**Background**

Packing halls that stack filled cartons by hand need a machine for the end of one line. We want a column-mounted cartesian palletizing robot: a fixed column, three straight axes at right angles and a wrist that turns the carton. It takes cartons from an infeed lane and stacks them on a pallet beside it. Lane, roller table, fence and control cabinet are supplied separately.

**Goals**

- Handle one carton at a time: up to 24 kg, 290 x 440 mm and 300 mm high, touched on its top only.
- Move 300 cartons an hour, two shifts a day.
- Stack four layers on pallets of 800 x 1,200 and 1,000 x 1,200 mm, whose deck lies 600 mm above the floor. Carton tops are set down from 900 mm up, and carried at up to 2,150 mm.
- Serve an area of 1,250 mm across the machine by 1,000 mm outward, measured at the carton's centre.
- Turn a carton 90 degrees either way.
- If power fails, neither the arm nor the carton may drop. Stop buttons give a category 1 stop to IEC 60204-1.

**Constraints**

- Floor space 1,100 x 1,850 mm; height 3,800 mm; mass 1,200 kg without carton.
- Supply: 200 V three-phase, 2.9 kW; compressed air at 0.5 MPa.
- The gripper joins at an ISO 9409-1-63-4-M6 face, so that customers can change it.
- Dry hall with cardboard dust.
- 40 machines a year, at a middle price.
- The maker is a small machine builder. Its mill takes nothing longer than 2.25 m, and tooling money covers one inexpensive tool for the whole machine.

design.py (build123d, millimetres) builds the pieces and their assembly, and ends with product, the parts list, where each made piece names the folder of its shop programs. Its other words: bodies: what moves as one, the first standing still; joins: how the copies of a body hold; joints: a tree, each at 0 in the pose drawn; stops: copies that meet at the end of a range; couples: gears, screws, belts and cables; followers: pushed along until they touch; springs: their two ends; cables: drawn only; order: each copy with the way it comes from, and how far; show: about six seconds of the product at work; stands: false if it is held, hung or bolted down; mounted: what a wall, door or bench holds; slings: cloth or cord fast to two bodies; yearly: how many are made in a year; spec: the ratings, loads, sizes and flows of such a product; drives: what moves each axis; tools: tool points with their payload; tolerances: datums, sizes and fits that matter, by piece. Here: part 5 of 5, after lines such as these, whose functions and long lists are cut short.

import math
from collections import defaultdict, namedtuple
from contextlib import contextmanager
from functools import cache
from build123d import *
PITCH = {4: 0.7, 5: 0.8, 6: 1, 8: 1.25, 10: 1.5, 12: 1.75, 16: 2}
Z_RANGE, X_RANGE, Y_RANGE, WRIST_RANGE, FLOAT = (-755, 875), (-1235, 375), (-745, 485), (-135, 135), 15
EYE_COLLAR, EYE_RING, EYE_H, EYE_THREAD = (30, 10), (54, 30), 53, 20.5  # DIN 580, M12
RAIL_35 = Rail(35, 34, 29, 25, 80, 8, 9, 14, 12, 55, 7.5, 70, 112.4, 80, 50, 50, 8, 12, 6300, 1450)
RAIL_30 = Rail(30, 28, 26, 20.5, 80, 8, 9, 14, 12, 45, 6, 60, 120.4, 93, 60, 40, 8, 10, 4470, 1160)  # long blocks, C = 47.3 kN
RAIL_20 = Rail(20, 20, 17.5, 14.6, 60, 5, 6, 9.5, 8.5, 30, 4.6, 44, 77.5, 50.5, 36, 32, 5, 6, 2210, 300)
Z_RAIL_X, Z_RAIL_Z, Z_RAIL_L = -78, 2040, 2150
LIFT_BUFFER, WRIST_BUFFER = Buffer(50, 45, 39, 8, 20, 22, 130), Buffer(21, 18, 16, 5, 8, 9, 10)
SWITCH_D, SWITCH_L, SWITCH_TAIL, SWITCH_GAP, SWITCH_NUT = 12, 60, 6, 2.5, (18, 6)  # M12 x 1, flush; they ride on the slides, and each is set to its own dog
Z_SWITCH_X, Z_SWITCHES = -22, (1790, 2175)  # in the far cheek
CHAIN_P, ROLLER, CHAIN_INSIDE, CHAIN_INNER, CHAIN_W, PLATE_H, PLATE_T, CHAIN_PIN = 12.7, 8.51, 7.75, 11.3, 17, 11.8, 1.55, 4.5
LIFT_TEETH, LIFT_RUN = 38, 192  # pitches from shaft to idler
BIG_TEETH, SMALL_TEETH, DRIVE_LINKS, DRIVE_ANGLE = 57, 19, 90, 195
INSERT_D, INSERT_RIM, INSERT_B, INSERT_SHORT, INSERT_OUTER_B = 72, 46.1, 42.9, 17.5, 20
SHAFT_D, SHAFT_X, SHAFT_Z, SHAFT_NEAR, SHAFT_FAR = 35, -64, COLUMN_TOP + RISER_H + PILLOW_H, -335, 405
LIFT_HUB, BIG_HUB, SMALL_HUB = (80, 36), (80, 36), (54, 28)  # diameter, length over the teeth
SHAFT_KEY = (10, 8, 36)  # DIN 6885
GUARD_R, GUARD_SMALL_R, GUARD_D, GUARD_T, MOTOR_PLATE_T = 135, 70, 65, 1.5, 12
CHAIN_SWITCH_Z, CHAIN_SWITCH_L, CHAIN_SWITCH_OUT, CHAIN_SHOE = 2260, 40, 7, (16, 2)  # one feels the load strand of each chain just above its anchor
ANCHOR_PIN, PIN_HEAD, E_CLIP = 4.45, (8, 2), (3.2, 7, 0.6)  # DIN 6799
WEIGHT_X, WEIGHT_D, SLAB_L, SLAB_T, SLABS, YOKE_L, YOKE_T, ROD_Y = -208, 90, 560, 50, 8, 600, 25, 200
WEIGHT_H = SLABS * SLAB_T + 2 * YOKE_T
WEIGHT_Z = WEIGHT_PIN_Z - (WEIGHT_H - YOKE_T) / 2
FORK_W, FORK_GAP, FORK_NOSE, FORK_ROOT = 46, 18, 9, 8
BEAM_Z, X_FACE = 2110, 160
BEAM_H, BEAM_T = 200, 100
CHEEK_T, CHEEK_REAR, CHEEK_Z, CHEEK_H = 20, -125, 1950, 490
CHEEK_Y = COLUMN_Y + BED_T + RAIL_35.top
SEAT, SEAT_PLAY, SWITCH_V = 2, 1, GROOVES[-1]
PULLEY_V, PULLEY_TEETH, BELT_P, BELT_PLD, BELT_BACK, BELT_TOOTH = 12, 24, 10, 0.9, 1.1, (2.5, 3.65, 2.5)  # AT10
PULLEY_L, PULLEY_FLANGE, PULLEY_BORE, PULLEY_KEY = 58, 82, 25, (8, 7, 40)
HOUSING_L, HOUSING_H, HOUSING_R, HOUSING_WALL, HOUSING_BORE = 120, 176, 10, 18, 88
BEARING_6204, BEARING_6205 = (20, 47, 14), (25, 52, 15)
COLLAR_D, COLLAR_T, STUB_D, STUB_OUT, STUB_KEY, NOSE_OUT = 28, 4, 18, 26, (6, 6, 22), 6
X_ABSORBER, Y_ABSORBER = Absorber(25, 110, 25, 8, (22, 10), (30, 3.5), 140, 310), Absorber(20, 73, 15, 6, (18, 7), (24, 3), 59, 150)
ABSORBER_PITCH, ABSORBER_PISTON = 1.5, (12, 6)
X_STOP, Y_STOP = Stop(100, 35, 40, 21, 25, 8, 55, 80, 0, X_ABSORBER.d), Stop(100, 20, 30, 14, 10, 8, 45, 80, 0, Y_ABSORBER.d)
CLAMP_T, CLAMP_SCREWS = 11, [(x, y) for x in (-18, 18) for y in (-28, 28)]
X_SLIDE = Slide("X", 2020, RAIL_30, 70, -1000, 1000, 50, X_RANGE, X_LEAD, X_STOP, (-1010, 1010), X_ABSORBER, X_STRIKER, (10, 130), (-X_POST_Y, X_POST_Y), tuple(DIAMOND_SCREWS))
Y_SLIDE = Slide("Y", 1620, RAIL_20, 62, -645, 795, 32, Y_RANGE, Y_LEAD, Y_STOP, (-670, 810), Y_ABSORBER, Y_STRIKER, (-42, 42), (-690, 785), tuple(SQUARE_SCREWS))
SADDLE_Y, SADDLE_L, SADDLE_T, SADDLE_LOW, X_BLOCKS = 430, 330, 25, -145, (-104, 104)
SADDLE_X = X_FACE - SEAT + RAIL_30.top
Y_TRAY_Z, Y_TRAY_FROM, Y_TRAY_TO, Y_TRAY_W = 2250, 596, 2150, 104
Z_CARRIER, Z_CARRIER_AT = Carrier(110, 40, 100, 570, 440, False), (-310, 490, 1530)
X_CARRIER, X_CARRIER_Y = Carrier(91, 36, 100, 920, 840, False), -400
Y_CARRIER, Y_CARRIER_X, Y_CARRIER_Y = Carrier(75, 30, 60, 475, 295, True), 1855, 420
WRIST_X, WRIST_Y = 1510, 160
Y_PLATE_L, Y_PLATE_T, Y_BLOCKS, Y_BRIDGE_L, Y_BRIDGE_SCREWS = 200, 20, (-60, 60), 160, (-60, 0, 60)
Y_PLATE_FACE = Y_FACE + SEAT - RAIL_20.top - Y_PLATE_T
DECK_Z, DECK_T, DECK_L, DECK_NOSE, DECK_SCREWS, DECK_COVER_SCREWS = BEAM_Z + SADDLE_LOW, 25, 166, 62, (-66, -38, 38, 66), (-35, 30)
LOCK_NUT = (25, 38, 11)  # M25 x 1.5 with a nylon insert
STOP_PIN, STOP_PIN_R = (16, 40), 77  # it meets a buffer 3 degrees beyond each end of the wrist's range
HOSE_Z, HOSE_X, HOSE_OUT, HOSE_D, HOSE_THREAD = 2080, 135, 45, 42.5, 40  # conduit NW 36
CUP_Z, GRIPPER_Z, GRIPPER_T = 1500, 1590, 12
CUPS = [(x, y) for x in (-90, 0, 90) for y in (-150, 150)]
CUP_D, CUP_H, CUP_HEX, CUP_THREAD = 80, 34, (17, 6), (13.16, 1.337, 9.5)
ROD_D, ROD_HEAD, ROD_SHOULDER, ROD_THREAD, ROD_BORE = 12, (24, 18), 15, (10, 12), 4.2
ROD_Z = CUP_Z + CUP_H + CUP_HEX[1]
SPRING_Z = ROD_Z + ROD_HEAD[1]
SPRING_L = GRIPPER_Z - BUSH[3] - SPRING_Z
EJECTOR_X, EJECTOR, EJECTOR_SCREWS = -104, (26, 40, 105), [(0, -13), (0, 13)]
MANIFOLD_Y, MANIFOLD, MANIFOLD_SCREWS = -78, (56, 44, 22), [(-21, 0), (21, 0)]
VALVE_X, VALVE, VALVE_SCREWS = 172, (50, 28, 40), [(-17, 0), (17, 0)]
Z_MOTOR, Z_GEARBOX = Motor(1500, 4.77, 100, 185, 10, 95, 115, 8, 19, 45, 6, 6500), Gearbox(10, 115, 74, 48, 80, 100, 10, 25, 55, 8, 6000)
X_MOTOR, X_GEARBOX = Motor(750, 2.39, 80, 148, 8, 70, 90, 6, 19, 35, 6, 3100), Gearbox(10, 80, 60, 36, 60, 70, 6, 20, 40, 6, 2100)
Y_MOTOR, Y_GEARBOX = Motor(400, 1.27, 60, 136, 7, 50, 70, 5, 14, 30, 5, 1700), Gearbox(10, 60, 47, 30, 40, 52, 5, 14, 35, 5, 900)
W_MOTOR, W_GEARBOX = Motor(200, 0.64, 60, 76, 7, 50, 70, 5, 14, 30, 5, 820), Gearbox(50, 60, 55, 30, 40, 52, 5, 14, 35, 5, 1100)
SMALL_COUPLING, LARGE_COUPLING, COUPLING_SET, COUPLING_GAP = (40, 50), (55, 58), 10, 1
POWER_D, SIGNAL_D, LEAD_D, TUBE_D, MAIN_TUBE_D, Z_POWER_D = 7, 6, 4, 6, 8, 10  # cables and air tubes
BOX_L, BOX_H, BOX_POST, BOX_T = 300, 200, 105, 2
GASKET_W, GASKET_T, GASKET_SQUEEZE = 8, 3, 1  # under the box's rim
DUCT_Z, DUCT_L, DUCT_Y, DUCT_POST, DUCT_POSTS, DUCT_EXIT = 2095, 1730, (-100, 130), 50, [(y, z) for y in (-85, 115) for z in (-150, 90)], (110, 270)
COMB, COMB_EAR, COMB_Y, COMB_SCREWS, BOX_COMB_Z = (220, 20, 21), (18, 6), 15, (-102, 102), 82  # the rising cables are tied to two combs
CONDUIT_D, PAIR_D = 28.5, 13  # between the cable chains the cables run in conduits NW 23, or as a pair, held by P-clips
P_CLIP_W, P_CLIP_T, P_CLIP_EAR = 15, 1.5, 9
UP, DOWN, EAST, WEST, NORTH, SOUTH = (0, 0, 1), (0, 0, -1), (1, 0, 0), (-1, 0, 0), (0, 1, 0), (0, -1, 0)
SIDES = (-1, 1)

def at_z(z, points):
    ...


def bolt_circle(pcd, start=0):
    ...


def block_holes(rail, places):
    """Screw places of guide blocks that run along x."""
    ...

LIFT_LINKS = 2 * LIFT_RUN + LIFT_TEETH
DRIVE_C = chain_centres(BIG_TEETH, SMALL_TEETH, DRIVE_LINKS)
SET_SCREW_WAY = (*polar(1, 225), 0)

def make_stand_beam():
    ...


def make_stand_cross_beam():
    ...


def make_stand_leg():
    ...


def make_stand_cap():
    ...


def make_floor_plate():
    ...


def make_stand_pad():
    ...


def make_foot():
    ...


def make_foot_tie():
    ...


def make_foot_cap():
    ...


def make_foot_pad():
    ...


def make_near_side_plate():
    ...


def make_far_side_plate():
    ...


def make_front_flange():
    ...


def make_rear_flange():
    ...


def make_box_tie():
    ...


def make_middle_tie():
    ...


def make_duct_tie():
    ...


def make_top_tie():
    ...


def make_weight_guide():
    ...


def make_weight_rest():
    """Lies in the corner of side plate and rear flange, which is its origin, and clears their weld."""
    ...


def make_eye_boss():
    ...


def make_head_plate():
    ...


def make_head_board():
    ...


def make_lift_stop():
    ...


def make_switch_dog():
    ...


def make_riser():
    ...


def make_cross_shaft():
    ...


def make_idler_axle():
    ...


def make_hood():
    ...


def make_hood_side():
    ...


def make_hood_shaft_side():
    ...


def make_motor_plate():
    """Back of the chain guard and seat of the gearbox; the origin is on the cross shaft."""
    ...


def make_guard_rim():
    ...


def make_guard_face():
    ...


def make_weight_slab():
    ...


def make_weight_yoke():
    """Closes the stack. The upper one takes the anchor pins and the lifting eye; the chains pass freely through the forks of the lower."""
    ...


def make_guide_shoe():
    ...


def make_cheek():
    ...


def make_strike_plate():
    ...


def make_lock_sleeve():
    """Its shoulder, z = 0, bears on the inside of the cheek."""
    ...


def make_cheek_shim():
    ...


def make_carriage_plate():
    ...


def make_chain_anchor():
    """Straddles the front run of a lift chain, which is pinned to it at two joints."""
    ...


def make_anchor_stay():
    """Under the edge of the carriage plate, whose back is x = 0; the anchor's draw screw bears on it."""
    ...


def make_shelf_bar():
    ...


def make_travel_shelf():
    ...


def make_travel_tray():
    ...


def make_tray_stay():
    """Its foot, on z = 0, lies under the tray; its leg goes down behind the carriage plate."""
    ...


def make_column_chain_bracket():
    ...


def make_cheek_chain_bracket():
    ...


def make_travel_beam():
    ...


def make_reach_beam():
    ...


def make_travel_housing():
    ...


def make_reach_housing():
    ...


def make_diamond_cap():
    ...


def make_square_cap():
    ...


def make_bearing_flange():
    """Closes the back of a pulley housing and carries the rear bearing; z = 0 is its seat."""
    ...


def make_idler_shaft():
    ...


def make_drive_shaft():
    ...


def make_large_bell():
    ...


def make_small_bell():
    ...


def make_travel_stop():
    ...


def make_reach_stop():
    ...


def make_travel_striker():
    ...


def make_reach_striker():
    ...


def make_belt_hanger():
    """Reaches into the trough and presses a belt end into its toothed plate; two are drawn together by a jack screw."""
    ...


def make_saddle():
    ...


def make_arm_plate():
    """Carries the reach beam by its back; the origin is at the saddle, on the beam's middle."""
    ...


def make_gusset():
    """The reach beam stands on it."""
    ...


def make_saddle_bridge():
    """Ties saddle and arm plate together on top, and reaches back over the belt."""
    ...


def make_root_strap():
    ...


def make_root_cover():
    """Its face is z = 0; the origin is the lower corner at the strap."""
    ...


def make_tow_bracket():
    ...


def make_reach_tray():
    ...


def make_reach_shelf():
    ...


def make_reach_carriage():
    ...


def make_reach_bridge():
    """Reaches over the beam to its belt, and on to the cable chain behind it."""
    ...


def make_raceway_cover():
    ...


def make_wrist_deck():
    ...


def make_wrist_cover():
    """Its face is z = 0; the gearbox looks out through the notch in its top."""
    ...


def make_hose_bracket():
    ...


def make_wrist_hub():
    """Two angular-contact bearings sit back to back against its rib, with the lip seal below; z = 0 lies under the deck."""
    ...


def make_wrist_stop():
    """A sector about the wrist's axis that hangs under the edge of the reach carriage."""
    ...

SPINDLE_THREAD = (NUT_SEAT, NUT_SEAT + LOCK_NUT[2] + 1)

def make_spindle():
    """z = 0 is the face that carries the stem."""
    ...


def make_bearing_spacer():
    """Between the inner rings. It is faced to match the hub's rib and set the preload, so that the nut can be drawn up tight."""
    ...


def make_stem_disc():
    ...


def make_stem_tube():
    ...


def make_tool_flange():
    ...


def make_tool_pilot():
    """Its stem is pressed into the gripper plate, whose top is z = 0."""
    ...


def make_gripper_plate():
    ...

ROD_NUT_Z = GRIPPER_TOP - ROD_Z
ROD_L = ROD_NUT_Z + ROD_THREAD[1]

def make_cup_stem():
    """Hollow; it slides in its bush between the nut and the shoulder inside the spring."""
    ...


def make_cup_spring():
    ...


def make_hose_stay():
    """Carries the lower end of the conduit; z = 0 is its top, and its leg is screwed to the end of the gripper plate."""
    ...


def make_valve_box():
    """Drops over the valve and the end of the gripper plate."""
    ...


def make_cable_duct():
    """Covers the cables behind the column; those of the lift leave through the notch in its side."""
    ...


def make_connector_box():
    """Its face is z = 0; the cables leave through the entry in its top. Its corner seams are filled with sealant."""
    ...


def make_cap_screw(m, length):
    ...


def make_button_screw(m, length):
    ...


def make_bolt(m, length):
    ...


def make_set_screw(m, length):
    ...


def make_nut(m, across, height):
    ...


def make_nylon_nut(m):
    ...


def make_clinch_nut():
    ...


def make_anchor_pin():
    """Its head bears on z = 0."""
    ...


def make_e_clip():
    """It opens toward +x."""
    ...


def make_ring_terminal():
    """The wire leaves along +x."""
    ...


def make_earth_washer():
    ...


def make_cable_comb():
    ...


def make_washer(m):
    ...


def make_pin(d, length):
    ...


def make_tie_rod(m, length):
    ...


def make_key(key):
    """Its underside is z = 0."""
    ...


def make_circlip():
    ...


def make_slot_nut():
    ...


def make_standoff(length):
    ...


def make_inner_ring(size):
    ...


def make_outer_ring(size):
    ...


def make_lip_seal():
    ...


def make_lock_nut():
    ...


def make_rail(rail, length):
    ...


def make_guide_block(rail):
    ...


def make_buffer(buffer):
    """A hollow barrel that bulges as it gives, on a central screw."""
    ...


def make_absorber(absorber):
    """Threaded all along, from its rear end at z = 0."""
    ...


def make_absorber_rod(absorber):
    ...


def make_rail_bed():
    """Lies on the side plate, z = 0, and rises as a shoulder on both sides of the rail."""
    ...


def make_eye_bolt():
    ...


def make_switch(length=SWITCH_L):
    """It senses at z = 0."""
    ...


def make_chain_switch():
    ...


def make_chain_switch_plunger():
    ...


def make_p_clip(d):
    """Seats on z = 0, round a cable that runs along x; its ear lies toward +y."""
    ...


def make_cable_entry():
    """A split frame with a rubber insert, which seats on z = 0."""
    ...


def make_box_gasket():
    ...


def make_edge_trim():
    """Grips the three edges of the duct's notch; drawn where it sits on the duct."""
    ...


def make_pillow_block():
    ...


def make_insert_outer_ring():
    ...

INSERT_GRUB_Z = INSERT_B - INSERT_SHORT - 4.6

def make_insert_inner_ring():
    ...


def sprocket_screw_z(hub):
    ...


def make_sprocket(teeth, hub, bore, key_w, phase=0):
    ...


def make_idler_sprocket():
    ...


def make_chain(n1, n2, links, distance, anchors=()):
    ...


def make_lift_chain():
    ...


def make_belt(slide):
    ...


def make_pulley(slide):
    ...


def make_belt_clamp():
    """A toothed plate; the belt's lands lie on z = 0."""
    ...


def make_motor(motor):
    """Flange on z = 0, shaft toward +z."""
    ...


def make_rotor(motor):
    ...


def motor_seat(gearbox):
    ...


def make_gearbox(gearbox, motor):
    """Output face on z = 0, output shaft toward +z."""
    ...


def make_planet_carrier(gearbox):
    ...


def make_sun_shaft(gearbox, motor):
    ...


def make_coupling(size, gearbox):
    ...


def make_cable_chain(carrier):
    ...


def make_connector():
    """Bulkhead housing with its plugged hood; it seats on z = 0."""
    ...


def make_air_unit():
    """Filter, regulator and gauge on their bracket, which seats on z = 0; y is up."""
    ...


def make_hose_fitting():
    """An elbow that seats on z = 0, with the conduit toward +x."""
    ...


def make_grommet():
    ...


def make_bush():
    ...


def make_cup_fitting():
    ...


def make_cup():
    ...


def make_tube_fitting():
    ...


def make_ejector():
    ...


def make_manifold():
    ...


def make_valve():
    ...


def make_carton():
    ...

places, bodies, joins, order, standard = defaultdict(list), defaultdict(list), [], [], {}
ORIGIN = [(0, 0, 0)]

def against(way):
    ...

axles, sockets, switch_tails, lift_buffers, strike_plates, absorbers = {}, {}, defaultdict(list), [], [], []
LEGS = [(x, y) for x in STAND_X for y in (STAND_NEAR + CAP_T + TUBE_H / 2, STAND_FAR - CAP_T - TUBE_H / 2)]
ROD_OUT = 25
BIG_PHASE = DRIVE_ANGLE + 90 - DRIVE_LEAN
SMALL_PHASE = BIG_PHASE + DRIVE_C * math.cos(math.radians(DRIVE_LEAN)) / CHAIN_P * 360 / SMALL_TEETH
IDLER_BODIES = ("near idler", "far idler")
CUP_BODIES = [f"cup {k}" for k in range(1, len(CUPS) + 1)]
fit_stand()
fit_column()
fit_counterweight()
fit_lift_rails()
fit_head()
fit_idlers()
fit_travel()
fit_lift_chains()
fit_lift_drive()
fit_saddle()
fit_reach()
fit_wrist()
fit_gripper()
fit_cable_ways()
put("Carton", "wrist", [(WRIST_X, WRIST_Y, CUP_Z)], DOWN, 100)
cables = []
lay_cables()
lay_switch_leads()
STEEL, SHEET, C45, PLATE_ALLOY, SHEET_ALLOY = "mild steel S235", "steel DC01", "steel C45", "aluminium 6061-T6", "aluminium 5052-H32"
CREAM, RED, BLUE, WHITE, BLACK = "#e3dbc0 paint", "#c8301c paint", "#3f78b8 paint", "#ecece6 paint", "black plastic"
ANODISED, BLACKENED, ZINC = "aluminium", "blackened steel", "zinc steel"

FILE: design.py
MADE = [
    (STEEL, CREAM, ["Floor plate", "Stand leg", "Stand beam", "Stand cross beam", "Stand cap", "Stand pad", "Foot pad", "Foot", "Foot tie", "Foot cap", "Near side plate", "Far side plate",
                    "Weight guide", "Front flange", "Rear flange", "Middle tie", "Duct tie", "Box tie", "Top tie", "Head plate", "Lift stop", "Riser", "Weight rest", "Eye boss"]),
    (STEEL, "dark grey paint", ["Weight slab", "Weight yoke"]),
    (STEEL, RED, ["Motor plate", "Stem disc", "Stem tube", "Tool flange"]),
    (SHEET, RED, ["Hood", "Hood side", "Hood shaft side", "Guard rim", "Guard face", "Root cover"]),
    (SHEET, BLUE, ["Head board"]),
    (SHEET, CREAM, ["Connector box", "Cable duct"]),
    (STEEL, ZINC, ["Column chain bracket", "Cheek chain bracket", "Tow bracket", "Tray stay", "Hose bracket", "Anchor stay", "Strike plate"]),
    (STEEL, "black paint", ["Hose stay"]),
    (C45, BLACKENED, ["Chain anchor", "Lock sleeve"]),
    (C45, "steel", ["Cross shaft", "Idler axle", "Idler shaft", "Drive shaft", "Spindle", "Bearing spacer"]),
    (PLATE_ALLOY, CREAM, ["Carriage plate"]),
    (PLATE_ALLOY, RED, ["Travel housing", "Reach housing"]),
    (PLATE_ALLOY, "black paint", ["Diamond cap"]),
    (PLATE_ALLOY, ANODISED, ["Cheek", "Shelf bar", "Square cap", "Bearing flange", "Large bell", "Small bell", "Travel stop", "Reach stop", "Belt hanger", "Saddle", "Arm plate", "Gusset",
                             "Saddle bridge", "Root strap", "Reach carriage", "Reach bridge", "Wrist deck", "Wrist hub", "Gripper plate",
                             "Switch dog", "Travel striker", "Reach striker", "Wrist stop"]),
    ("aluminium 6063-T6", ANODISED, ["Travel beam", "Reach beam"]),
    (SHEET_ALLOY, ANODISED, ["Travel shelf", "Travel tray", "Reach tray", "Reach shelf", "Raceway cover"]),
    (SHEET_ALLOY, WHITE, ["Wrist cover"]),
    ("acetal (POM)", "white plastic", ["Guide shoe"]),
    ("stainless steel 303", "stainless steel", ["Cup stem", "Tool pilot"]),
    ("stainless steel 304", "stainless steel", ["Cup spring", "Cheek shim"]),
    ("PA12", "#c8301c plastic", ["Valve box"]),
]


def thread(male, d, start, way, length, pitch=None):
    return {"male": male, "d": d, "pitch": pitch or PITCH[d], "from": list(start), "to": [round(c, 3) for c in Vector(start) + Vector(way) * length]}


def taps(m, points, way, depth):
    """The tapped holes in a face of a bought part that looks along way."""
    return [thread(False, m, point, against(way), depth) for point in points]


def bought(name, material="steel", finish="steel", **more):
    return {"bought": name, "material": material, "finish": finish, **more}


def servo(axis, motor, gearbox, extra=""):
    motor_name = f"AC servo motor 200 V {motor.watts} W, {motor.newton_metres} N m at 3000 rpm, {motor.side} flange, absolute encoder, thermal protector{extra}"
    gearbox_name = f"planetary gearbox {gearbox.d}, ratio {gearbox.ratio}, for {motor.side} flange"
    threads = taps(gearbox.screw, at_z(0, bolt_circle(gearbox.pcd, 45)), UP, 2 * gearbox.screw) + taps(motor.screw, at_z(motor_seat(gearbox), bolt_circle(motor.pcd, 45)), DOWN, 2 * motor.screw)
    return {f"{axis} motor": bought(motor_name, "aluminium", "black paint", grams=0.75 * motor.grams), f"{axis} motor rotor": bought(motor_name, grams=0.25 * motor.grams),
            f"{axis} gearbox": bought(gearbox_name, "steel", "aluminium", grams=0.72 * gearbox.grams, threads=threads),
            f"{axis} planet carrier": bought(gearbox_name, grams=0.22 * gearbox.grams), f"{axis} sun shaft": bought(gearbox_name)}


def guide(word, rail, length, finish):
    return {f"{word} rail": bought(f"profile rail size {rail.size}, {length} long, hardened and ground", finish=finish, grams=rail.grams_m * length / 1000),
            f"Guide block {rail.size}": bought(f"ball guide block size {rail.size}, narrow, {rail.block_l:g} long, with wipers", grams=rail.block_grams,
                                               threads=taps(rail.thread, at_z(rail.top, block_holes(rail, [(0, 0)])), UP, rail.deep))}


def absorber_set(word, absorber):
    size = f"M{absorber.d} x {ABSORBER_PITCH}"
    name = f"hydraulic shock absorber {size}, self-compensating, spring return, {absorber.stroke} stroke, {absorber.joules} J a stroke"
    return {f"{word} absorber": bought(name, finish=BLACKENED, grams=0.9 * absorber.grams, threads=[thread(True, absorber.d, ORIGIN[0], UP, absorber.length, ABSORBER_PITCH)]),
            f"{word} absorber rod": bought(name, grams=0.1 * absorber.grams),
            f"{word} absorber nut": bought(f"hex lock nut {size}", finish=ZINC, threads=[thread(False, absorber.d, ORIGIN[0], UP, absorber.nut[1], ABSORBER_PITCH)])}


def damper(buffer):
    return bought(f"elastomer profile damper {buffer.d} x {buffer.h}, {buffer.stroke} stroke, {buffer.joules} J a stroke, with its M{buffer.thread} screw", "TPE", "black rubber",
                  threads=[thread(True, buffer.thread, ORIGIN[0], DOWN, buffer.stud)])


def belt_set(word, slide):
    length = 2 * (slide.length + HOUSING_L) + PULLEY_TEETH * BELT_P
    return {f"{word} belt": bought(f"timing belt {slide.belt_w} AT10, steel cords, {length} long", "TPU", "black rubber", flexible=True, grams=round(0.0058 * slide.belt_w * length)),
            f"{word} pulley": bought(f"timing pulley AT10, {PULLEY_TEETH} teeth, for {slide.belt_w} belt, bore {PULLEY_BORE} with keyway", "aluminium", "aluminium")}


def sprocket(teeth, hub, bore, extra=""):
    return bought(f"sprocket 08B-1, {teeth} teeth, hardened, bore {bore} with keyway{extra}", finish=BLACKENED, threads=taps(8, [(-hub[0] / 2, 0, sprocket_screw_z(hub))], WEST, (hub[0] - bore) / 2))


def coupling(size, gearbox, rated):
    r = size[0] / 2
    threads = [taps(6, [tuple(Vector(SET_SCREW_WAY) * r + (0, 0, s * COUPLING_SET))], SET_SCREW_WAY, r - bore / 2)[0] for s, bore in zip(SIDES, (STUB_D, gearbox.shaft))]
    return bought(f"backlash-free jaw coupling {size[0]} x {size[1]}, {rated} N m, {2 * rated} at most, steel hubs, keyed bores {STUB_D} and {gearbox.shaft}", threads=threads)


def air_part(name, screws_at, grams, finish="aluminium"):
    return bought(name, "aluminium", finish, grams=grams, threads=taps(4, at_z(0, screws_at), DOWN, 9))


def cable_chain(carrier, grams):
    return bought(f"cable chain {carrier.w} x {carrier.h}, bend radius {carrier.r - carrier.h // 2}, with end brackets and tie plates", "PA6", BLACK,
                  flexible=True, grams=grams)


PILLOW, SUCTION_CUP = "pillow block bearing UCP207", f"bellows vacuum cup {CUP_D}, NBR, 170 N at 0.6 bar, with sealed G1/4 fitting"
CHAIN_SWITCH = "plunger position switch M12 x 1, 24 V, with a flat shoe, 5 N spring, 6 travel, closed while pressed in"
BOUGHT = {
    **servo("Z", Z_MOTOR, Z_GEARBOX, ", 24 V spring brake of 7.8 N m"), **servo("X", X_MOTOR, X_GEARBOX, ", 24 V spring brake of 2.4 N m"),
    **servo("Y", Y_MOTOR, Y_GEARBOX, ", 24 V spring brake of 1.3 N m"), **servo("W", W_MOTOR, W_GEARBOX),
    **guide("Lift", RAIL_35, Z_RAIL_L, BLACKENED), **guide("Travel", RAIL_30, X_SLIDE.rail_to - X_SLIDE.rail_from, "steel"), **guide("Reach", RAIL_20, Y_SLIDE.rail_to - Y_SLIDE.rail_from, "steel"),
    "Rail bed": bought("steel-filled epoxy bedding resin, poured", "epoxy resin", "grey plastic", grams=1050),
    **absorber_set("Travel", X_ABSORBER), **absorber_set("Reach", Y_ABSORBER), "Lift buffer": damper(LIFT_BUFFER), "Wrist buffer": damper(WRIST_BUFFER),
    **belt_set("Travel", X_SLIDE), **belt_set("Reach", Y_SLIDE),
    "Belt clamp": bought("toothed clamp plate AT10", "aluminium", "aluminium", threads=taps(5, at_z(0, CLAMP_SCREWS), UP, CLAMP_T)),
    "Large coupling": coupling(LARGE_COUPLING, X_GEARBOX, 60), "Small coupling": coupling(SMALL_COUPLING, Y_GEARBOX, 26),
    "Lift chain": bought(f"roller chain 08B-1, {LIFT_LINKS} pitches, from a matched pair", finish=BLACKENED, grams=round(0.69 * CHAIN_P * LIFT_LINKS)),
    "Drive chain": bought(f"roller chain 08B-1, {DRIVE_LINKS} pitches", finish=BLACKENED, grams=round(0.69 * CHAIN_P * DRIVE_LINKS)),
    "Anchor pin": bought(f"hardened anchor pin for 08B chain, {ANCHOR_PIN} x {FORK_W} grip, with head and clip groove"), "E-clip": {"bought": f"DIN6799 {E_CLIP[0]}"},
    "Stop pin": bought("hardened dowel pin {} m6 x {}, steel, ISO 8734".format(*STOP_PIN)), "Clinch nut": {"bought": "CLINCH M4"},
    "Earth terminal": bought("bare ring terminal 6 mm2, M6", "copper, tinned", "tin", grams=2.1), "Earth washer": bought("serrated lock washer DIN 6798 A 6.4", "spring steel", ZINC),
    "Cable comb": bought(f"strain relief comb {COMB[0]} for cable ties", "PA6", BLACK),
    "Lift sprocket": sprocket(LIFT_TEETH, LIFT_HUB, SHAFT_D, " in line with a tooth gap, from a matched pair"),
    "Big sprocket": sprocket(BIG_TEETH, BIG_HUB, SHAFT_D), "Small sprocket": sprocket(SMALL_TEETH, SMALL_HUB, Z_GEARBOX.shaft),
    "Idler sprocket": bought(f"idler sprocket 08B-1, {LIFT_TEETH} teeth, bored for a 6205", finish=BLACKENED),
    "Pillow block": bought(PILLOW, "cast iron", "dark grey paint", grams=1120), "Insert outer ring": bought(PILLOW, grams=264),
    "Insert inner ring": bought(PILLOW, grams=216, threads=taps(8, [(INSERT_RIM / 2, 0, INSERT_GRUB_Z)], EAST, (INSERT_RIM - SHAFT_D) / 2)),
    **{f"{ring_name} ring {number}": {"bought": f"BEARING {number}"} for ring_name in ("Inner", "Outer") for number in (6204, 6205)},

    **{f"{ring_name} ring 7205": bought("angular contact ball bearing 7205, 25 x 52 x 15", grams=grams) for ring_name, grams in (("Inner", 45), ("Outer", 85))},
    "Lip seal": bought("shaft seal 35 x 52 x 7", "rubber NBR", "black rubber"),
    "Lock nut": bought("self-locking shaft nut with nylon insert GUK 25 x 1.5", threads=[thread(False, LOCK_NUT[0], ORIGIN[0], UP, LOCK_NUT[2], 1.5)]),
    "Circlip": bought("shaft circlip DIN 471 25 x 1.2", "spring steel", BLACKENED, flexible=True),
    **{name: bought("parallel key DIN6885 A {} x {} x {}".format(*key), C45) for name, key in (("Shaft key", SHAFT_KEY), ("Pulley key", PULLEY_KEY), ("Stub key", STUB_KEY))},
    "Slot nut": bought("roll-in slot nut M8, slot 8", finish=ZINC, threads=taps(8, ORIGIN, UP, 6.4)),
    **{f"Standoff {length}": bought(f"hexagon standoff M6 x {length}, male and female", finish=ZINC, threads=[thread(True, 6, ORIGIN[0], DOWN, 10)] + taps(6, [(0, 0, length)], UP, 12))
       for length in (Y_TRAY_Z - BEAM_Z - BEAM_H // 2, GUARD_D, BOX_POST, DUCT_POST)},
    "Eye bolt": bought("lifting eye bolt DIN 580 M12, 340 kg", finish=ZINC, threads=[thread(True, 12, ORIGIN[0], DOWN, EYE_THREAD)]),
    **{f"P-clip {int(d)}": bought(f"rubber-lined P-clip {d:g} x {P_CLIP_W}, DIN 3016", finish=ZINC) for d in (CONDUIT_D, PAIR_D, LEAD_D)},
    "Cable entry": bought("split cable entry frame with rubber insert, IP54", "PA6", BLACK), "Box gasket": bought(f"self-adhesive EPDM foam strip {GASKET_W} x {GASKET_T}", "foam", "black rubber"),
    "Edge trim": bought("edge trim with adhesive lining, for 2 mm sheet", "rubber", "black rubber"),
    "Chain switch": bought(CHAIN_SWITCH, "brass", "nickel", grams=28, threads=[thread(True, SWITCH_D, ORIGIN[0], DOWN, CHAIN_SWITCH_L, 1)]), "Chain switch plunger": bought(CHAIN_SWITCH),
    "Limit switch": bought("inductive proximity switch M12 x 1, flush, 4 mm on all metals, 24 V, PNP, normally closed", "brass", "nickel", grams=35, threads=[thread(True, SWITCH_D, ORIGIN[0], DOWN, SWITCH_L, 1)]),
    "Leveller nut": {"bought": "ISO4035 M12"}, "Switch nut": {"bought": "ISO4035 M12x1"}, "Stem nut": {"bought": "ISO10511 M10x1"}, "Tie rod": {"bought": f"ROD M16x{WEIGHT_H + 2 * ROD_OUT}"},
    "Lift cable chain": cable_chain(Z_CARRIER, 1700), "Travel cable chain": cable_chain(X_CARRIER, 2600), "Reach cable chain": cable_chain(Y_CARRIER, 800),
    "Connector": bought("heavy-duty connector size 16 B, bulkhead housing and hood, keyed, IP65", "aluminium", "grey paint", grams=480),  # one has modules of 3 poles at 40 A for Z, 16 at 16 A and earth, one 72 signal poles; drawn alike
    "Air unit": bought("filter regulator with gauge G1/4, 0.05 to 0.85 MPa", "aluminium", BLACK, grams=450),
    "Hose fitting": bought("swivelling conduit elbow NW 36, M40 x 1.5", "PA6", BLACK, threads=[thread(True, HOSE_THREAD, ORIGIN[0], UP, 12, 1.5)]),
    "Hose fitting nut": bought("gland lock nut M40 x 1.5", "brass", "nickel", threads=[thread(False, HOSE_THREAD, ORIGIN[0], UP, 5, 1.5)]),
    "Grommet": bought("rubber grommet 6.4 x 10 for 2 mm sheet", "rubber", "black rubber"),
    "Bush": bought("flanged sintered bush 12 x 16 x 15", "sintered bronze", "bronze"),
    "Cup": bought(SUCTION_CUP, "rubber NBR", "black rubber"),
    "Cup fitting": bought(SUCTION_CUP, "aluminium", "aluminium", threads=[thread(True, CUP_THREAD[0], ORIGIN[0], UP, CUP_THREAD[2], CUP_THREAD[1])]),
    "Tube fitting": bought("push-in fitting M5 for 6 mm tube", "brass", "nickel", grams=8, threads=[thread(True, 5, ORIGIN[0], DOWN, 4)]),
    "Ejector": air_part("multi-stage vacuum ejector, 0.5 MPa, 120 l/min, with filter, check valve, blow-off port, silencer and 24 V vacuum switch", EJECTOR_SCREWS, 260, BLACK),
    "Manifold": air_part("vacuum manifold, one 8 mm and six 6 mm push-in ports, each of these with a flow valve that shuts on a leak", MANIFOLD_SCREWS, 130),
    "Valve": air_part("valve block of two 3/2 solenoid valves, 24 V 1.5 W, latching for suction and normally closed for blow-off, with one sensor socket", VALVE_SCREWS, 110, BLACK),
    "Carton": bought("filled carton", "card", "#a9835a paint", prop=True, grams=24000),
    **{name: {"bought": size, "finish": BLACKENED if name.startswith(("Cap", "Set")) else ZINC} for name, size in standard.items()},
}
# Screws on the moving links, and all set screws, are locked with a medium thread locker; the guides of the counterweight are greased.
PLANNED_THREADS = {"Spindle": [thread(True, LOCK_NUT[0], (0, 0, SPINDLE_THREAD[0]), UP, SPINDLE_THREAD[1] - SPINDLE_THREAD[0], 1.5)],
                   "Cup stem": [thread(False, CUP_THREAD[0], ORIGIN[0], UP, CUP_THREAD[2] + 2.5, CUP_THREAD[1]), thread(True, ROD_THREAD[0], (0, 0, ROD_NUT_Z), UP, ROD_THREAD[1], 1)],
                   "Cheek": [thread(False, SWITCH_D, (Z_SWITCH_X, z - CHEEK_Z, 0), UP, CHEEK_T, 1) for z in Z_SWITCHES],
                   **{name: [thread(False, SWITCH_D, (u, SWITCH_V, 0), UP, t, 1) for u in slide.switches] for name, slide, t in (("Saddle", X_SLIDE, SADDLE_T), ("Reach carriage", Y_SLIDE, Y_PLATE_T))},
                   **{name: [thread(False, stop.thread, (0, stop.reach, 0), UP, stop.t, ABSORBER_PITCH)] for name, stop in (("Travel stop", X_STOP), ("Reach stop", Y_STOP))}}

LIFT_LEAD, BELT_LEAD = LIFT_TEETH * CHAIN_P, PULLEY_TEETH * BELT_P  # mm a turn
Z_RATIO = BIG_TEETH / SMALL_TEETH
WRIST_AT = [WRIST_X, WRIST_Y, DECK_Z]
SLIDES = [("Z", "frame", "lift", [Z_RAIL_X, CHEEK_Y, CHEEK_Z], UP, Z_RANGE), ("X", "lift", "saddle", [SADDLE_X, SADDLE_Y, BEAM_Z], NORTH, X_RANGE),
          ("Y", "saddle", "reach", [WRIST_X, Y_PLATE_FACE + Y_PLATE_T, BEAM_Z], EAST, Y_RANGE)]


def chain_couples(k):
    """Each lift chain is pinned twice to the carriage and once to the counterweight."""
    wheel, chain, pins = f"Lift sprocket-{k}", f"Lift chain-{k}", [f"Anchor pin-{3 * (k - 1) + n}" for n in range(1, 4)]
    return [*[{"follows": "cross shaft", "drive": "Z", "ratio": -360 / LIFT_LEAD, "between": [wheel, pin], "belt": chain} for pin in pins[:2]],
            {"follows": "counterweight", "drive": "cross shaft", "ratio": LIFT_LEAD / 360, "between": [pins[2], wheel], "belt": chain},
            {"follows": IDLER_BODIES[k - 1], "drive": "cross shaft", "between": [f"Idler sprocket-{k}", wheel], "belt": chain}]


def belt_couples(axis, word, clamps):
    """Both ends of a belt are clamped to its slide."""
    return [*[{"follows": f"{axis} pulley", "drive": axis, "ratio": -360 / BELT_LEAD, "between": [f"{word} pulley-1", f"Belt clamp-{k}"], "belt": f"{word} belt-1"} for k in clamps],
            {"follows": f"{axis} idler", "drive": f"{axis} pulley", "between": [f"{word} pulley-2", f"{word} pulley-1"], "belt": f"{word} belt-1"}]


def gearbox_couple(axis, output, gearbox):
    return {"follows": f"{axis} rotor", "drive": output, "ratio": gearbox.ratio, "between": [f"{axis} sun shaft-1", f"{axis} planet carrier-1"], "unit": True}


def drive(joint, axis, rated, peak, speed, **more):
    return {"joint": joint, "by": [f"{axis} motor-1", f"{axis} motor rotor-1"], "rated": rated, "peak": peak, "speed": speed, **more}


def placed(name, part):
    return [place * part for place in places[name]]


if __name__ == "__main__":
    assembly = Compound(children=[
        *placed("Floor plate", make_floor_plate()),  # Floor plate
        *placed("Stand leg", make_stand_leg()),  # Stand leg
        *placed("Stand beam", make_stand_beam()),  # Stand beam
        *placed("Stand cross beam", make_stand_cross_beam()),  # Stand cross beam
        *placed("Stand cap", make_stand_cap()),  # Stand cap
        *placed("Stand pad", make_stand_pad()),  # Stand pad
        *placed("Foot pad", make_foot_pad()),  # Foot pad
        *placed("Foot", make_foot()),  # Foot
        *placed("Foot tie", make_foot_tie()),  # Foot tie
        *placed("Foot cap", make_foot_cap()),  # Foot cap
        *placed("Near side plate", make_near_side_plate()),  # Near side plate
        *placed("Weight guide", make_weight_guide()),  # Weight guide
        *placed("Front flange", make_front_flange()),  # Front flange
        *placed("Rear flange", make_rear_flange()),  # Rear flange
        *placed("Far side plate", make_far_side_plate()),  # Far side plate
        *placed("Middle tie", make_middle_tie()),  # Middle tie
        *placed("Top tie", make_top_tie()),  # Top tie
        *placed("Duct tie", make_duct_tie()),  # Duct tie
        *placed("Box tie", make_box_tie()),  # Box tie
        *placed("Weight rest", make_weight_rest()),  # Weight rest
        *placed("Eye boss", make_eye_boss()),  # Eye boss
        *placed("Weight yoke", make_weight_yoke()),  # Weight yoke
        *placed("Weight slab", make_weight_slab()),  # Weight slab
        *placed("Guide shoe", make_guide_shoe()),  # Guide shoe
        *placed("Lift stop", make_lift_stop()),  # Lift stop
        *placed("Switch dog", make_switch_dog()),  # Switch dog
        *placed("Column chain bracket", make_column_chain_bracket()),  # Column chain bracket
        *placed("Head plate", make_head_plate()),  # Head plate
        *placed("Riser", make_riser()),  # Riser
        *placed("Cross shaft", make_cross_shaft()),  # Cross shaft
        *placed("Head board", make_head_board()),  # Head board
        *placed("Idler axle", make_idler_axle()),  # Idler axle
        *placed("Cheek", make_cheek()),  # Cheek
        *placed("Strike plate", make_strike_plate()),  # Strike plate
        *placed("Lock sleeve", make_lock_sleeve()),  # Lock sleeve
        *placed("Cheek shim", make_cheek_shim()),  # Cheek shim
        *placed("Travel beam", make_travel_beam()),  # Travel beam
        *placed("Travel stop", make_travel_stop()),  # Travel stop
        *placed("Travel housing", make_travel_housing()),  # Travel housing
        *placed("Diamond cap", make_diamond_cap()),  # Diamond cap
        *placed("Drive shaft", make_drive_shaft()),  # Drive shaft
        *placed("Idler shaft", make_idler_shaft()),  # Idler shaft
        *placed("Bearing flange", make_bearing_flange()),  # Bearing flange
        *placed("Belt hanger", make_belt_hanger()),  # Belt hanger
        *placed("Large bell", make_large_bell()),  # Large bell
        *placed("Carriage plate", make_carriage_plate()),  # Carriage plate
        *placed("Chain anchor", make_chain_anchor()),  # Chain anchor
        *placed("Anchor stay", make_anchor_stay()),  # Anchor stay
        *placed("Tray stay", make_tray_stay()),  # Tray stay
        *placed("Hood", make_hood()),  # Hood
        *placed("Hood side", make_hood_side()),  # Hood side
        *placed("Hood shaft side", make_hood_shaft_side()),  # Hood shaft side
        *placed("Motor plate", make_motor_plate()),  # Motor plate
        *placed("Guard face", make_guard_face()),  # Guard face
        *placed("Guard rim", make_guard_rim()),  # Guard rim
        *placed("Saddle", make_saddle()),  # Saddle
        *placed("Travel striker", make_travel_striker()),  # Travel striker
        *placed("Arm plate", make_arm_plate()),  # Arm plate
        *placed("Gusset", make_gusset()),  # Gusset
        *placed("Saddle bridge", make_saddle_bridge()),  # Saddle bridge
        *placed("Reach beam", make_reach_beam()),  # Reach beam
        *placed("Reach stop", make_reach_stop()),  # Reach stop
        *placed("Reach housing", make_reach_housing()),  # Reach housing
        *placed("Square cap", make_square_cap()),  # Square cap
        *placed("Small bell", make_small_bell()),  # Small bell
        *placed("Root strap", make_root_strap()),  # Root strap
        *placed("Root cover", make_root_cover()),  # Root cover
        *placed("Reach carriage", make_reach_carriage()),  # Reach carriage
        *placed("Reach striker", make_reach_striker()),  # Reach striker
        *placed("Wrist deck", make_wrist_deck()),  # Wrist deck
        *placed("Hose bracket", make_hose_bracket()),  # Hose bracket
        *placed("Reach bridge", make_reach_bridge()),  # Reach bridge
        *placed("Raceway cover", make_raceway_cover()),  # Raceway cover
        *placed("Wrist hub", make_wrist_hub()),  # Wrist hub
        *placed("Wrist stop", make_wrist_stop()),  # Wrist stop
        *placed("Bearing spacer", make_bearing_spacer()),  # Bearing spacer
        *placed("Spindle", make_spindle()),  # Spindle
        *placed("Wrist cover", make_wrist_cover()),  # Wrist cover
        *placed("Stem tube", make_stem_tube()),  # Stem tube
        *placed("Stem disc", make_stem_disc()),  # Stem disc
        *placed("Tool flange", make_tool_flange()),  # Tool flange
        *placed("Gripper plate", make_gripper_plate()),  # Gripper plate
        *placed("Tool pilot", make_tool_pilot()),  # Tool pilot
        *placed("Cup spring", make_cup_spring()),  # Cup spring
        *placed("Cup stem", make_cup_stem()),  # Cup stem
        *placed("Valve box", make_valve_box()),  # Valve box
        *placed("Hose stay", make_hose_stay()),  # Hose stay
        *placed("Shelf bar", make_shelf_bar()),  # Shelf bar
        *placed("Travel shelf", make_travel_shelf()),  # Travel shelf
        *placed("Tow bracket", make_tow_bracket()),  # Tow bracket
        *placed("Cheek chain bracket", make_cheek_chain_bracket()),  # Cheek chain bracket
        *placed("Reach shelf", make_reach_shelf()),  # Reach shelf
        *placed("Travel tray", make_travel_tray()),  # Travel tray
        *placed("Reach tray", make_reach_tray()),  # Reach tray
        *placed("Connector box", make_connector_box()),  # Connector box
        *placed("Cable duct", make_cable_duct()),  # Cable duct
        *placed("Leveller nut", make_nut(12, 18, 6)),  # Leveller nut
        *placed("Tie rod", make_tie_rod(16, WEIGHT_H + 2 * ROD_OUT)),  # Tie rod
        *placed("Lift rail", make_rail(RAIL_35, Z_RAIL_L)),  # Lift rail
        *placed("Guide block 35", make_guide_block(RAIL_35)),  # Guide block 35
        *placed("Rail bed", make_rail_bed()),  # Rail bed
        *placed("Lift buffer", make_buffer(LIFT_BUFFER)),  # Lift buffer
        *placed("Eye bolt", make_eye_bolt()),  # Eye bolt
        *placed("Chain switch", make_chain_switch()),  # Chain switch
        *placed("Chain switch plunger", make_chain_switch_plunger()),  # Chain switch plunger
        *placed("Limit switch", make_switch()),  # Limit switch
        *placed("Switch nut", make_nut(SWITCH_D, *SWITCH_NUT)),  # Switch nut
        *placed("Pillow block", make_pillow_block()),  # Pillow block
        *placed("Insert outer ring", make_insert_outer_ring()),  # Insert outer ring
        *placed("Insert inner ring", make_insert_inner_ring()),  # Insert inner ring
        *placed("Shaft key", make_key(SHAFT_KEY)),  # Shaft key
        *placed("Lift sprocket", make_sprocket(LIFT_TEETH, LIFT_HUB, SHAFT_D, SHAFT_KEY[0])),  # Lift sprocket
        *placed("Idler sprocket", make_idler_sprocket()),  # Idler sprocket
        *placed("Inner ring 6205", make_inner_ring(BEARING_6205)),  # Inner ring 6205
        *placed("Outer ring 6205", make_outer_ring(BEARING_6205)),  # Outer ring 6205
        *placed("Circlip", make_circlip()),  # Circlip
        *placed("Slot nut", make_slot_nut()),  # Slot nut
        *placed("Travel rail", make_rail(RAIL_30, X_SLIDE.rail_to - X_SLIDE.rail_from)),  # Travel rail
        *placed("Guide block 30", make_guide_block(RAIL_30)),  # Guide block 30
        *placed("Travel absorber", make_absorber(X_ABSORBER)),  # Travel absorber
        *placed("Travel absorber rod", make_absorber_rod(X_ABSORBER)),  # Travel absorber rod
        *placed("Travel absorber nut", make_nut(X_ABSORBER.d, *X_ABSORBER.nut)),  # Travel absorber nut
        *placed("Pulley key", make_key(PULLEY_KEY)),  # Pulley key
        *placed("Travel pulley", make_pulley(X_SLIDE)),  # Travel pulley
        *placed("Inner ring 6204", make_inner_ring(BEARING_6204)),  # Inner ring 6204
        *placed("Outer ring 6204", make_outer_ring(BEARING_6204)),  # Outer ring 6204
        *placed("Stub key", make_key(STUB_KEY)),  # Stub key
        *placed("Belt clamp", make_belt_clamp()),  # Belt clamp
        *placed("Travel belt", make_belt(X_SLIDE)),  # Travel belt
        *placed("X gearbox", make_gearbox(X_GEARBOX, X_MOTOR)),  # X gearbox
        *placed("X planet carrier", make_planet_carrier(X_GEARBOX)),  # X planet carrier
        *placed("X sun shaft", make_sun_shaft(X_GEARBOX, X_MOTOR)),  # X sun shaft
        *placed("Large coupling", make_coupling(LARGE_COUPLING, X_GEARBOX)),  # Large coupling
        *placed("X motor", make_motor(X_MOTOR)),  # X motor
        *placed("X motor rotor", make_rotor(X_MOTOR)),  # X motor rotor
        *placed("Lift chain", make_lift_chain()),  # Lift chain
        *placed("Anchor pin", make_anchor_pin()),  # Anchor pin
        *placed("E-clip", make_e_clip()),  # E-clip
        *placed("Z gearbox", make_gearbox(Z_GEARBOX, Z_MOTOR)),  # Z gearbox
        *placed("Z planet carrier", make_planet_carrier(Z_GEARBOX)),  # Z planet carrier
        *placed("Z sun shaft", make_sun_shaft(Z_GEARBOX, Z_MOTOR)),  # Z sun shaft
        *placed("Z motor", make_motor(Z_MOTOR)),  # Z motor
        *placed("Z motor rotor", make_rotor(Z_MOTOR)),  # Z motor rotor
        *placed("Big sprocket", make_sprocket(BIG_TEETH, BIG_HUB, SHAFT_D, SHAFT_KEY[0], BIG_PHASE)),  # Big sprocket
        *placed("Small sprocket", make_sprocket(SMALL_TEETH, SMALL_HUB, Z_GEARBOX.shaft, Z_GEARBOX.key, SMALL_PHASE)),  # Small sprocket
        *placed("Drive chain", make_chain(BIG_TEETH, SMALL_TEETH, DRIVE_LINKS, DRIVE_C)),  # Drive chain
        *placed("Standoff 65", make_standoff(65)),  # Standoff 65
        *placed("Reach rail", make_rail(RAIL_20, Y_SLIDE.rail_to - Y_SLIDE.rail_from)),  # Reach rail
        *placed("Guide block 20", make_guide_block(RAIL_20)),  # Guide block 20
        *placed("Reach absorber", make_absorber(Y_ABSORBER)),  # Reach absorber
        *placed("Reach absorber rod", make_absorber_rod(Y_ABSORBER)),  # Reach absorber rod
        *placed("Reach absorber nut", make_nut(Y_ABSORBER.d, *Y_ABSORBER.nut)),  # Reach absorber nut
        *placed("Wrist buffer", make_buffer(WRIST_BUFFER)),  # Wrist buffer
        *placed("Reach pulley", make_pulley(Y_SLIDE)),  # Reach pulley
        *placed("Reach belt", make_belt(Y_SLIDE)),  # Reach belt
        *placed("Y gearbox", make_gearbox(Y_GEARBOX, Y_MOTOR)),  # Y gearbox
        *placed("Y planet carrier", make_planet_carrier(Y_GEARBOX)),  # Y planet carrier
        *placed("Y sun shaft", make_sun_shaft(Y_GEARBOX, Y_MOTOR)),  # Y sun shaft
        *placed("Small coupling", make_coupling(SMALL_COUPLING, Y_GEARBOX)),  # Small coupling
        *placed("Y motor", make_motor(Y_MOTOR)),  # Y motor
        *placed("Y motor rotor", make_rotor(Y_MOTOR)),  # Y motor rotor
        *placed("Clinch nut", make_clinch_nut()),  # Clinch nut
        *placed("Hose fitting", make_hose_fitting()),  # Hose fitting
        *placed("Hose fitting nut", make_nut(HOSE_THREAD, 46, 5)),  # Hose fitting nut
        *placed("Inner ring 7205", make_inner_ring(BEARING_6205)),  # Inner ring 7205
        *placed("Outer ring 7205", make_outer_ring(BEARING_6205)),  # Outer ring 7205
        *placed("Lip seal", make_lip_seal()),  # Lip seal
        *placed("Lock nut", make_lock_nut()),  # Lock nut
        *placed("W gearbox", make_gearbox(W_GEARBOX, W_MOTOR)),  # W gearbox
        *placed("W planet carrier", make_planet_carrier(W_GEARBOX)),  # W planet carrier
        *placed("W sun shaft", make_sun_shaft(W_GEARBOX, W_MOTOR)),  # W sun shaft
        *placed("W motor", make_motor(W_MOTOR)),  # W motor
        *placed("W motor rotor", make_rotor(W_MOTOR)),  # W motor rotor
        *placed("Grommet", make_grommet()),  # Grommet
        *placed("Stop pin", make_pin(*STOP_PIN)),  # Stop pin
        *placed("Bush", make_bush()),  # Bush
        *placed("Stem nut", make_nylon_nut(10)),  # Stem nut
        *placed("Tube fitting", make_tube_fitting()),  # Tube fitting
        *placed("Cup fitting", make_cup_fitting()),  # Cup fitting
        *placed("Cup", make_cup()),  # Cup
        *placed("Ejector", make_ejector()),  # Ejector
        *placed("Manifold", make_manifold()),  # Manifold
        *placed("Valve", make_valve()),  # Valve
        *placed("Travel cable chain", make_cable_chain(X_CARRIER)),  # Travel cable chain
        *placed("Lift cable chain", make_cable_chain(Z_CARRIER)),  # Lift cable chain
        *placed("Reach cable chain", make_cable_chain(Y_CARRIER)),  # Reach cable chain
        *placed("Standoff 105", make_standoff(105)),  # Standoff 105
        *placed("Standoff 40", make_standoff(40)),  # Standoff 40
        *placed("Cable comb", make_cable_comb()),  # Cable comb
        *placed("P-clip 28", make_p_clip(CONDUIT_D)),  # P-clip 28
        *placed("P-clip 13", make_p_clip(PAIR_D)),  # P-clip 13
        *placed("P-clip 4", make_p_clip(LEAD_D)),  # P-clip 4
        *placed("Earth washer", make_earth_washer()),  # Earth washer
        *placed("Earth terminal", make_ring_terminal()),  # Earth terminal
        *placed("Connector", make_connector()),  # Connector
        *placed("Cable entry", make_cable_entry()),  # Cable entry
        *placed("Box gasket", make_box_gasket()),  # Box gasket
        *placed("Edge trim", make_edge_trim()),  # Edge trim
        *placed("Standoff 50", make_standoff(50)),  # Standoff 50
        *placed("Air unit", make_air_unit()),  # Air unit
        *placed("Carton", make_carton()),  # Carton
        *placed("Bolt M12x35", make_bolt(12, 35)),  # Bolt M12x35
        *placed("Bolt M12x40", make_bolt(12, 40)),  # Bolt M12x40
        *placed("Bolt M12x80", make_bolt(12, 80)),  # Bolt M12x80
        *placed("Bolt M16x35", make_bolt(16, 35)),  # Bolt M16x35
        *placed("Bolt M16x90", make_bolt(16, 90)),  # Bolt M16x90
        *placed("Button screw M4x10", make_button_screw(4, 10)),  # Button screw M4x10
        *placed("Button screw M5x10", make_button_screw(5, 10)),  # Button screw M5x10
        *placed("Button screw M5x12", make_button_screw(5, 12)),  # Button screw M5x12
        *placed("Button screw M5x16", make_button_screw(5, 16)),  # Button screw M5x16
        *placed("Button screw M6x10", make_button_screw(6, 10)),  # Button screw M6x10
        *placed("Button screw M6x12", make_button_screw(6, 12)),  # Button screw M6x12
        *placed("Button screw M6x16", make_button_screw(6, 16)),  # Button screw M6x16
        *placed("Cap screw M4x12", make_cap_screw(4, 12)),  # Cap screw M4x12
        *placed("Cap screw M4x20", make_cap_screw(4, 20)),  # Cap screw M4x20
        *placed("Cap screw M4x25", make_cap_screw(4, 25)),  # Cap screw M4x25
        *placed("Cap screw M5x16", make_cap_screw(5, 16)),  # Cap screw M5x16
        *placed("Cap screw M5x20", make_cap_screw(5, 20)),  # Cap screw M5x20
        *placed("Cap screw M6x12", make_cap_screw(6, 12)),  # Cap screw M6x12
        *placed("Cap screw M6x16", make_cap_screw(6, 16)),  # Cap screw M6x16
        *placed("Cap screw M6x20", make_cap_screw(6, 20)),  # Cap screw M6x20
        *placed("Cap screw M6x25", make_cap_screw(6, 25)),  # Cap screw M6x25
        *placed("Cap screw M6x30", make_cap_screw(6, 30)),  # Cap screw M6x30
        *placed("Cap screw M6x40", make_cap_screw(6, 40)),  # Cap screw M6x40
        *placed("Cap screw M6x60", make_cap_screw(6, 60)),  # Cap screw M6x60
        *placed("Cap screw M6x80", make_cap_screw(6, 80)),  # Cap screw M6x80
        *placed("Cap screw M6x100", make_cap_screw(6, 100)),  # Cap screw M6x100
        *placed("Cap screw M8x16", make_cap_screw(8, 16)),  # Cap screw M8x16
        *placed("Cap screw M8x20", make_cap_screw(8, 20)),  # Cap screw M8x20
        *placed("Cap screw M8x25", make_cap_screw(8, 25)),  # Cap screw M8x25
        *placed("Cap screw M8x30", make_cap_screw(8, 30)),  # Cap screw M8x30
        *placed("Cap screw M8x35", make_cap_screw(8, 35)),  # Cap screw M8x35
        *placed("Cap screw M8x40", make_cap_screw(8, 40)),  # Cap screw M8x40
        *placed("Cap screw M8x45", make_cap_screw(8, 45)),  # Cap screw M8x45
        *placed("Cap screw M8x55", make_cap_screw(8, 55)),  # Cap screw M8x55
        *placed("Cap screw M10x25", make_cap_screw(10, 25)),  # Cap screw M10x25
        *placed("Cap screw M10x35", make_cap_screw(10, 35)),  # Cap screw M10x35
        *placed("Cap screw M10x40", make_cap_screw(10, 40)),  # Cap screw M10x40
        *placed("Cap screw M10x80", make_cap_screw(10, 80)),  # Cap screw M10x80
        *placed("Cap screw M12x35", make_cap_screw(12, 35)),  # Cap screw M12x35
        *placed("Dowel 6x16", make_pin(6, 16)),  # Dowel 6x16
        *placed("Dowel 6x20", make_pin(6, 20)),  # Dowel 6x20
        *placed("Dowel 6x30", make_pin(6, 30)),  # Dowel 6x30
        *placed("Dowel 8x30", make_pin(8, 30)),  # Dowel 8x30
        *placed("Dowel 8x36", make_pin(8, 36)),  # Dowel 8x36
        *placed("Nut M4", make_nylon_nut(4)),  # Nut M4
        *placed("Nut M5", make_nylon_nut(5)),  # Nut M5
        *placed("Nut M6", make_nylon_nut(6)),  # Nut M6
        *placed("Nut M16", make_nylon_nut(16)),  # Nut M16
        *placed("Set screw M6x10", make_set_screw(6, 10)),  # Set screw M6x10
        *placed("Set screw M8x6", make_set_screw(8, 6)),  # Set screw M8x6
        *placed("Set screw M8x12", make_set_screw(8, 12)),  # Set screw M8x12
        *placed("Washer M6", make_washer(6)),  # Washer M6
        *placed("Washer M8", make_washer(8)),  # Washer M8
        *placed("Washer M10", make_washer(10)),  # Washer M10
        *placed("Washer M12", make_washer(12)),  # Washer M12
        *placed("Washer M16", make_washer(16)),  # Washer M16
    ])

product = {
    "name": "Column-mounted cartesian palletizing robot",
    "yearly": 40,
    "pieces": {**{name: {"folder": name.lower().replace(" ", "_"), "material": material, "finish": finish, **({"threads": PLANNED_THREADS[name]} if name in PLANNED_THREADS else {})}
                  for material, finish, names in MADE for name in names}, **BOUGHT},
    "bodies": dict(bodies),
    "joins": joins,  # MAG fillet welds on frame and stem, TIG on hoods and guard
    # Each pair is squared and bolted first; its two dowel holes are then drilled and reamed through both pieces.
    "tolerances": {"together": [["Travel beam", "Carriage plate"], ["Cheek", "Carriage plate"], ["Saddle", "Arm plate"], ["Reach beam", "Arm plate"]]},
    "joints": [  # Z goes from buffer to buffer, X and Y until an absorber is pressed home; the controller's limits lie just inside the limit switches
        *[{"name": name, "type": "slide", "on": on, "moves": moves, "at": at, "axis": list(way), "range": list(span)} for name, on, moves, at, way, span in SLIDES],
        {"name": "wrist", "type": "hinge", "on": "reach", "moves": "wrist", "at": WRIST_AT, "axis": list(UP), "range": list(WRIST_RANGE)},
        *[{"name": body, "type": "slide", "on": "wrist", "moves": body, "at": [WRIST_X + x, WRIST_Y + y, GRIPPER_Z], "axis": list(UP), "range": [0, FLOAT]} for body, (x, y) in zip(CUP_BODIES, CUPS)],
        {"name": "counterweight", "type": "slide", "on": "frame", "moves": "counterweight", "at": [WEIGHT_X, 0, WEIGHT_Z], "axis": list(UP), "range": [-Z_RANGE[1], -Z_RANGE[0]]},
        *[{"name": rod, "type": "slide", "on": fixed, "moves": rod, "at": at, "axis": way, "range": [0, slide.absorber.stroke]} for rod, slide, fixed, at, way, *_ in absorbers],
        *[{"name": body, "type": "hinge", "on": on, "moves": body, "at": list(at), "axis": list(way)} for body, (on, at, way) in axles.items()],
    ],
    "stops": [
        *[{"joint": "Z", "at": at, "between": [strike, buffer]} for at, strike, buffer in zip(Z_RANGE, strike_plates, lift_buffers)],
        *[{"joint": slide.name, "at": slide.span[k % 2], "between": [striker, rod_copy]} for k, (_, slide, *_, rod_copy, striker) in enumerate(absorbers)],
        *[{"joint": rod, "at": at, "between": [rod_copy, case]} for rod, slide, *_, case, rod_copy, _ in absorbers for at in (0, slide.absorber.stroke)],
        *[{"joint": body, "at": at, "between": [f"{name}-{k}", f"Bush-{k}"]} for k, body in enumerate(CUP_BODIES, 1) for at, name in ((0, "Stem nut"), (FLOAT, "Cup stem"))],
    ],
    "followers": [{"joint": rod, "between": [rod_copy, striker], "toward": -1} for rod, *_, rod_copy, striker in absorbers],
    "couples": [
        *chain_couples(1), *chain_couples(2),
        {"follows": "Z pinion", "drive": "cross shaft", "ratio": Z_RATIO, "between": ["Small sprocket-1", "Big sprocket-1"], "belt": "Drive chain-1"},
        gearbox_couple("Z", "Z pinion", Z_GEARBOX),
        *belt_couples("X", "Travel", (1, 2)), gearbox_couple("X", "X pulley", X_GEARBOX),
        *belt_couples("Y", "Reach", (3, 4)), gearbox_couple("Y", "Y pulley", Y_GEARBOX),
        {**gearbox_couple("W", "wrist", W_GEARBOX), "ratio": -W_GEARBOX.ratio},  # its axis points down
    ],
    # The Z drive's current limit is twice its rating, for the cross shaft's keys; the wrist's is what its coupling bears.
    # The controller ramps X and Y at 3 m/s2 and Z at 2.5: the six cups, 1020 N, then hold the carton 2.5 times over against sliding and peeling, and 1.7 times in a stop at 6 m/s2.
    "drives": [drive("Z", "Z", 1670, 3300, 800, brake=True), drive("X", "X", 560, 1690, 1200, brake=True), drive("Y", "Y", 300, 900, 1200, brake=True), drive("wrist", "W", 26, 52, 180)],
    "tools": [{"on": "Gripper plate-1", "at": [WRIST_X, WRIST_Y, CUP_Z], "payload_kg": 24}],

    "springs": [{"copy": f"Cup spring-{k}", "from": ["wrist", [WRIST_X + x, WRIST_Y + y, SPRING_Z + SPRING_L]], "to": [f"cup {k}", [WRIST_X + x, WRIST_Y + y, SPRING_Z]]} for k, (x, y) in enumerate(CUPS, 1)],
    # Cable chains roll between two links, and never come taut
    "slings": [["Lift cable chain-1", "frame", "lift"], ["Travel cable chain-1", "lift", "saddle"], ["Reach cable chain-1", "saddle", "reach"]],
    # The cabinet holds the supplies, the four servo drives, the PLC and the safety relay; its two trunk cables end at the connectors.
    # 200 V three-phase, 2.9 kVA, 16 A breaker: drives Z 1.5 kW (9 A, 18 A peak, with braking resistor), X 750 W (4.4 A, 13 A), Y 400 W (2.8 A, 8.4 A), W 200 W (1.5 A, 4.5 A),
    #   each by its own power cable with earth core (Z 4 x 2.5 mm2, the others 4 x 0.75 mm2).
    # 5 V, 0.2 A from each drive: its absolute encoder, by the encoder cable.
    # 24 V, 5 A: brakes Z, X and Y (0.8, 0.4 and 0.4 A, each by the brake relay of its drive and two cores in its power cable); six limit switches (10 mA each, the overtravel
    #   inputs of the drives, which stop on peak force; one forked lead a pair); two chain switches (10 mA, in series in the stop circuit, one forked lead);
    #   gripper valves (suction on, suction off, blow-off: three PLC outputs, 65 mA) and vacuum switch (PLC input), by the gripper cable.
    # Earth: 6 mm2 from the power connector to a screw of its own on the column, and to another in the connector box; each moving link through the earth core of the motor that it carries.
    # Air, 0.5 MPa: air unit, 8 mm tube, valve block, ejector, manifold, six cups. The lift waits for 0.6 bar of vacuum; a pulse to the blow-off port frees the carton.
    # Stop buttons, fence doors and chain switches act on the safety relay: a category 1 stop of IEC 60204-1. The drives ramp down at 6 m/s2 (X and Y within 120 mm);
    #   after 0.3 s the relay takes their torque off and lets the three brakes fall. If the supply fails, the brakes fall at once (X stops in 150 mm, Y in 110) and each drive
    #   shorts its motor through its dynamic brake, which also stops the wrist. The latching valve keeps the vacuum.
    "cables": cables,
    "order": order,
    "show": [
        {"move": {"Z": 250, "Y": -250}, "seconds": 0.9},
        {"move": {"X": -1000, "Y": 380, "wrist": 90}, "seconds": 1.5},
        {"move": {"Z": -600}, "seconds": 1.7},
        {"move": {"Z": 0, "Y": -300}, "seconds": 1.3},
        {"move": {"X": 0, "Y": 0, "wrist": 0}, "seconds": 1.5},
    ],
    "stands": False,
    "mounted": [f"Floor plate-{k}" for k in range(1, len(LEGS) + 1)],  # the eight anchors and the grout belong to the floor and are left out
    "spec": {"grams": 950000, "volts": 200, "watts": 2900,
             "loads": [{"on": "Gripper plate-1", "newtons": 290, "way": list(DOWN), "at": [WRIST_X, WRIST_Y, GRIPPER_Z]}],
             "flows": [{"of": "air", "bar": 0.8, "in": [WRIST_X + CUPS[0][0], WRIST_Y + CUPS[0][1], ROD_Z - 10], "out": [WRIST_X + CUPS[0][0], WRIST_Y + CUPS[0][1], ROD_Z + ROD_L + 15], "bore": 2}]},
}
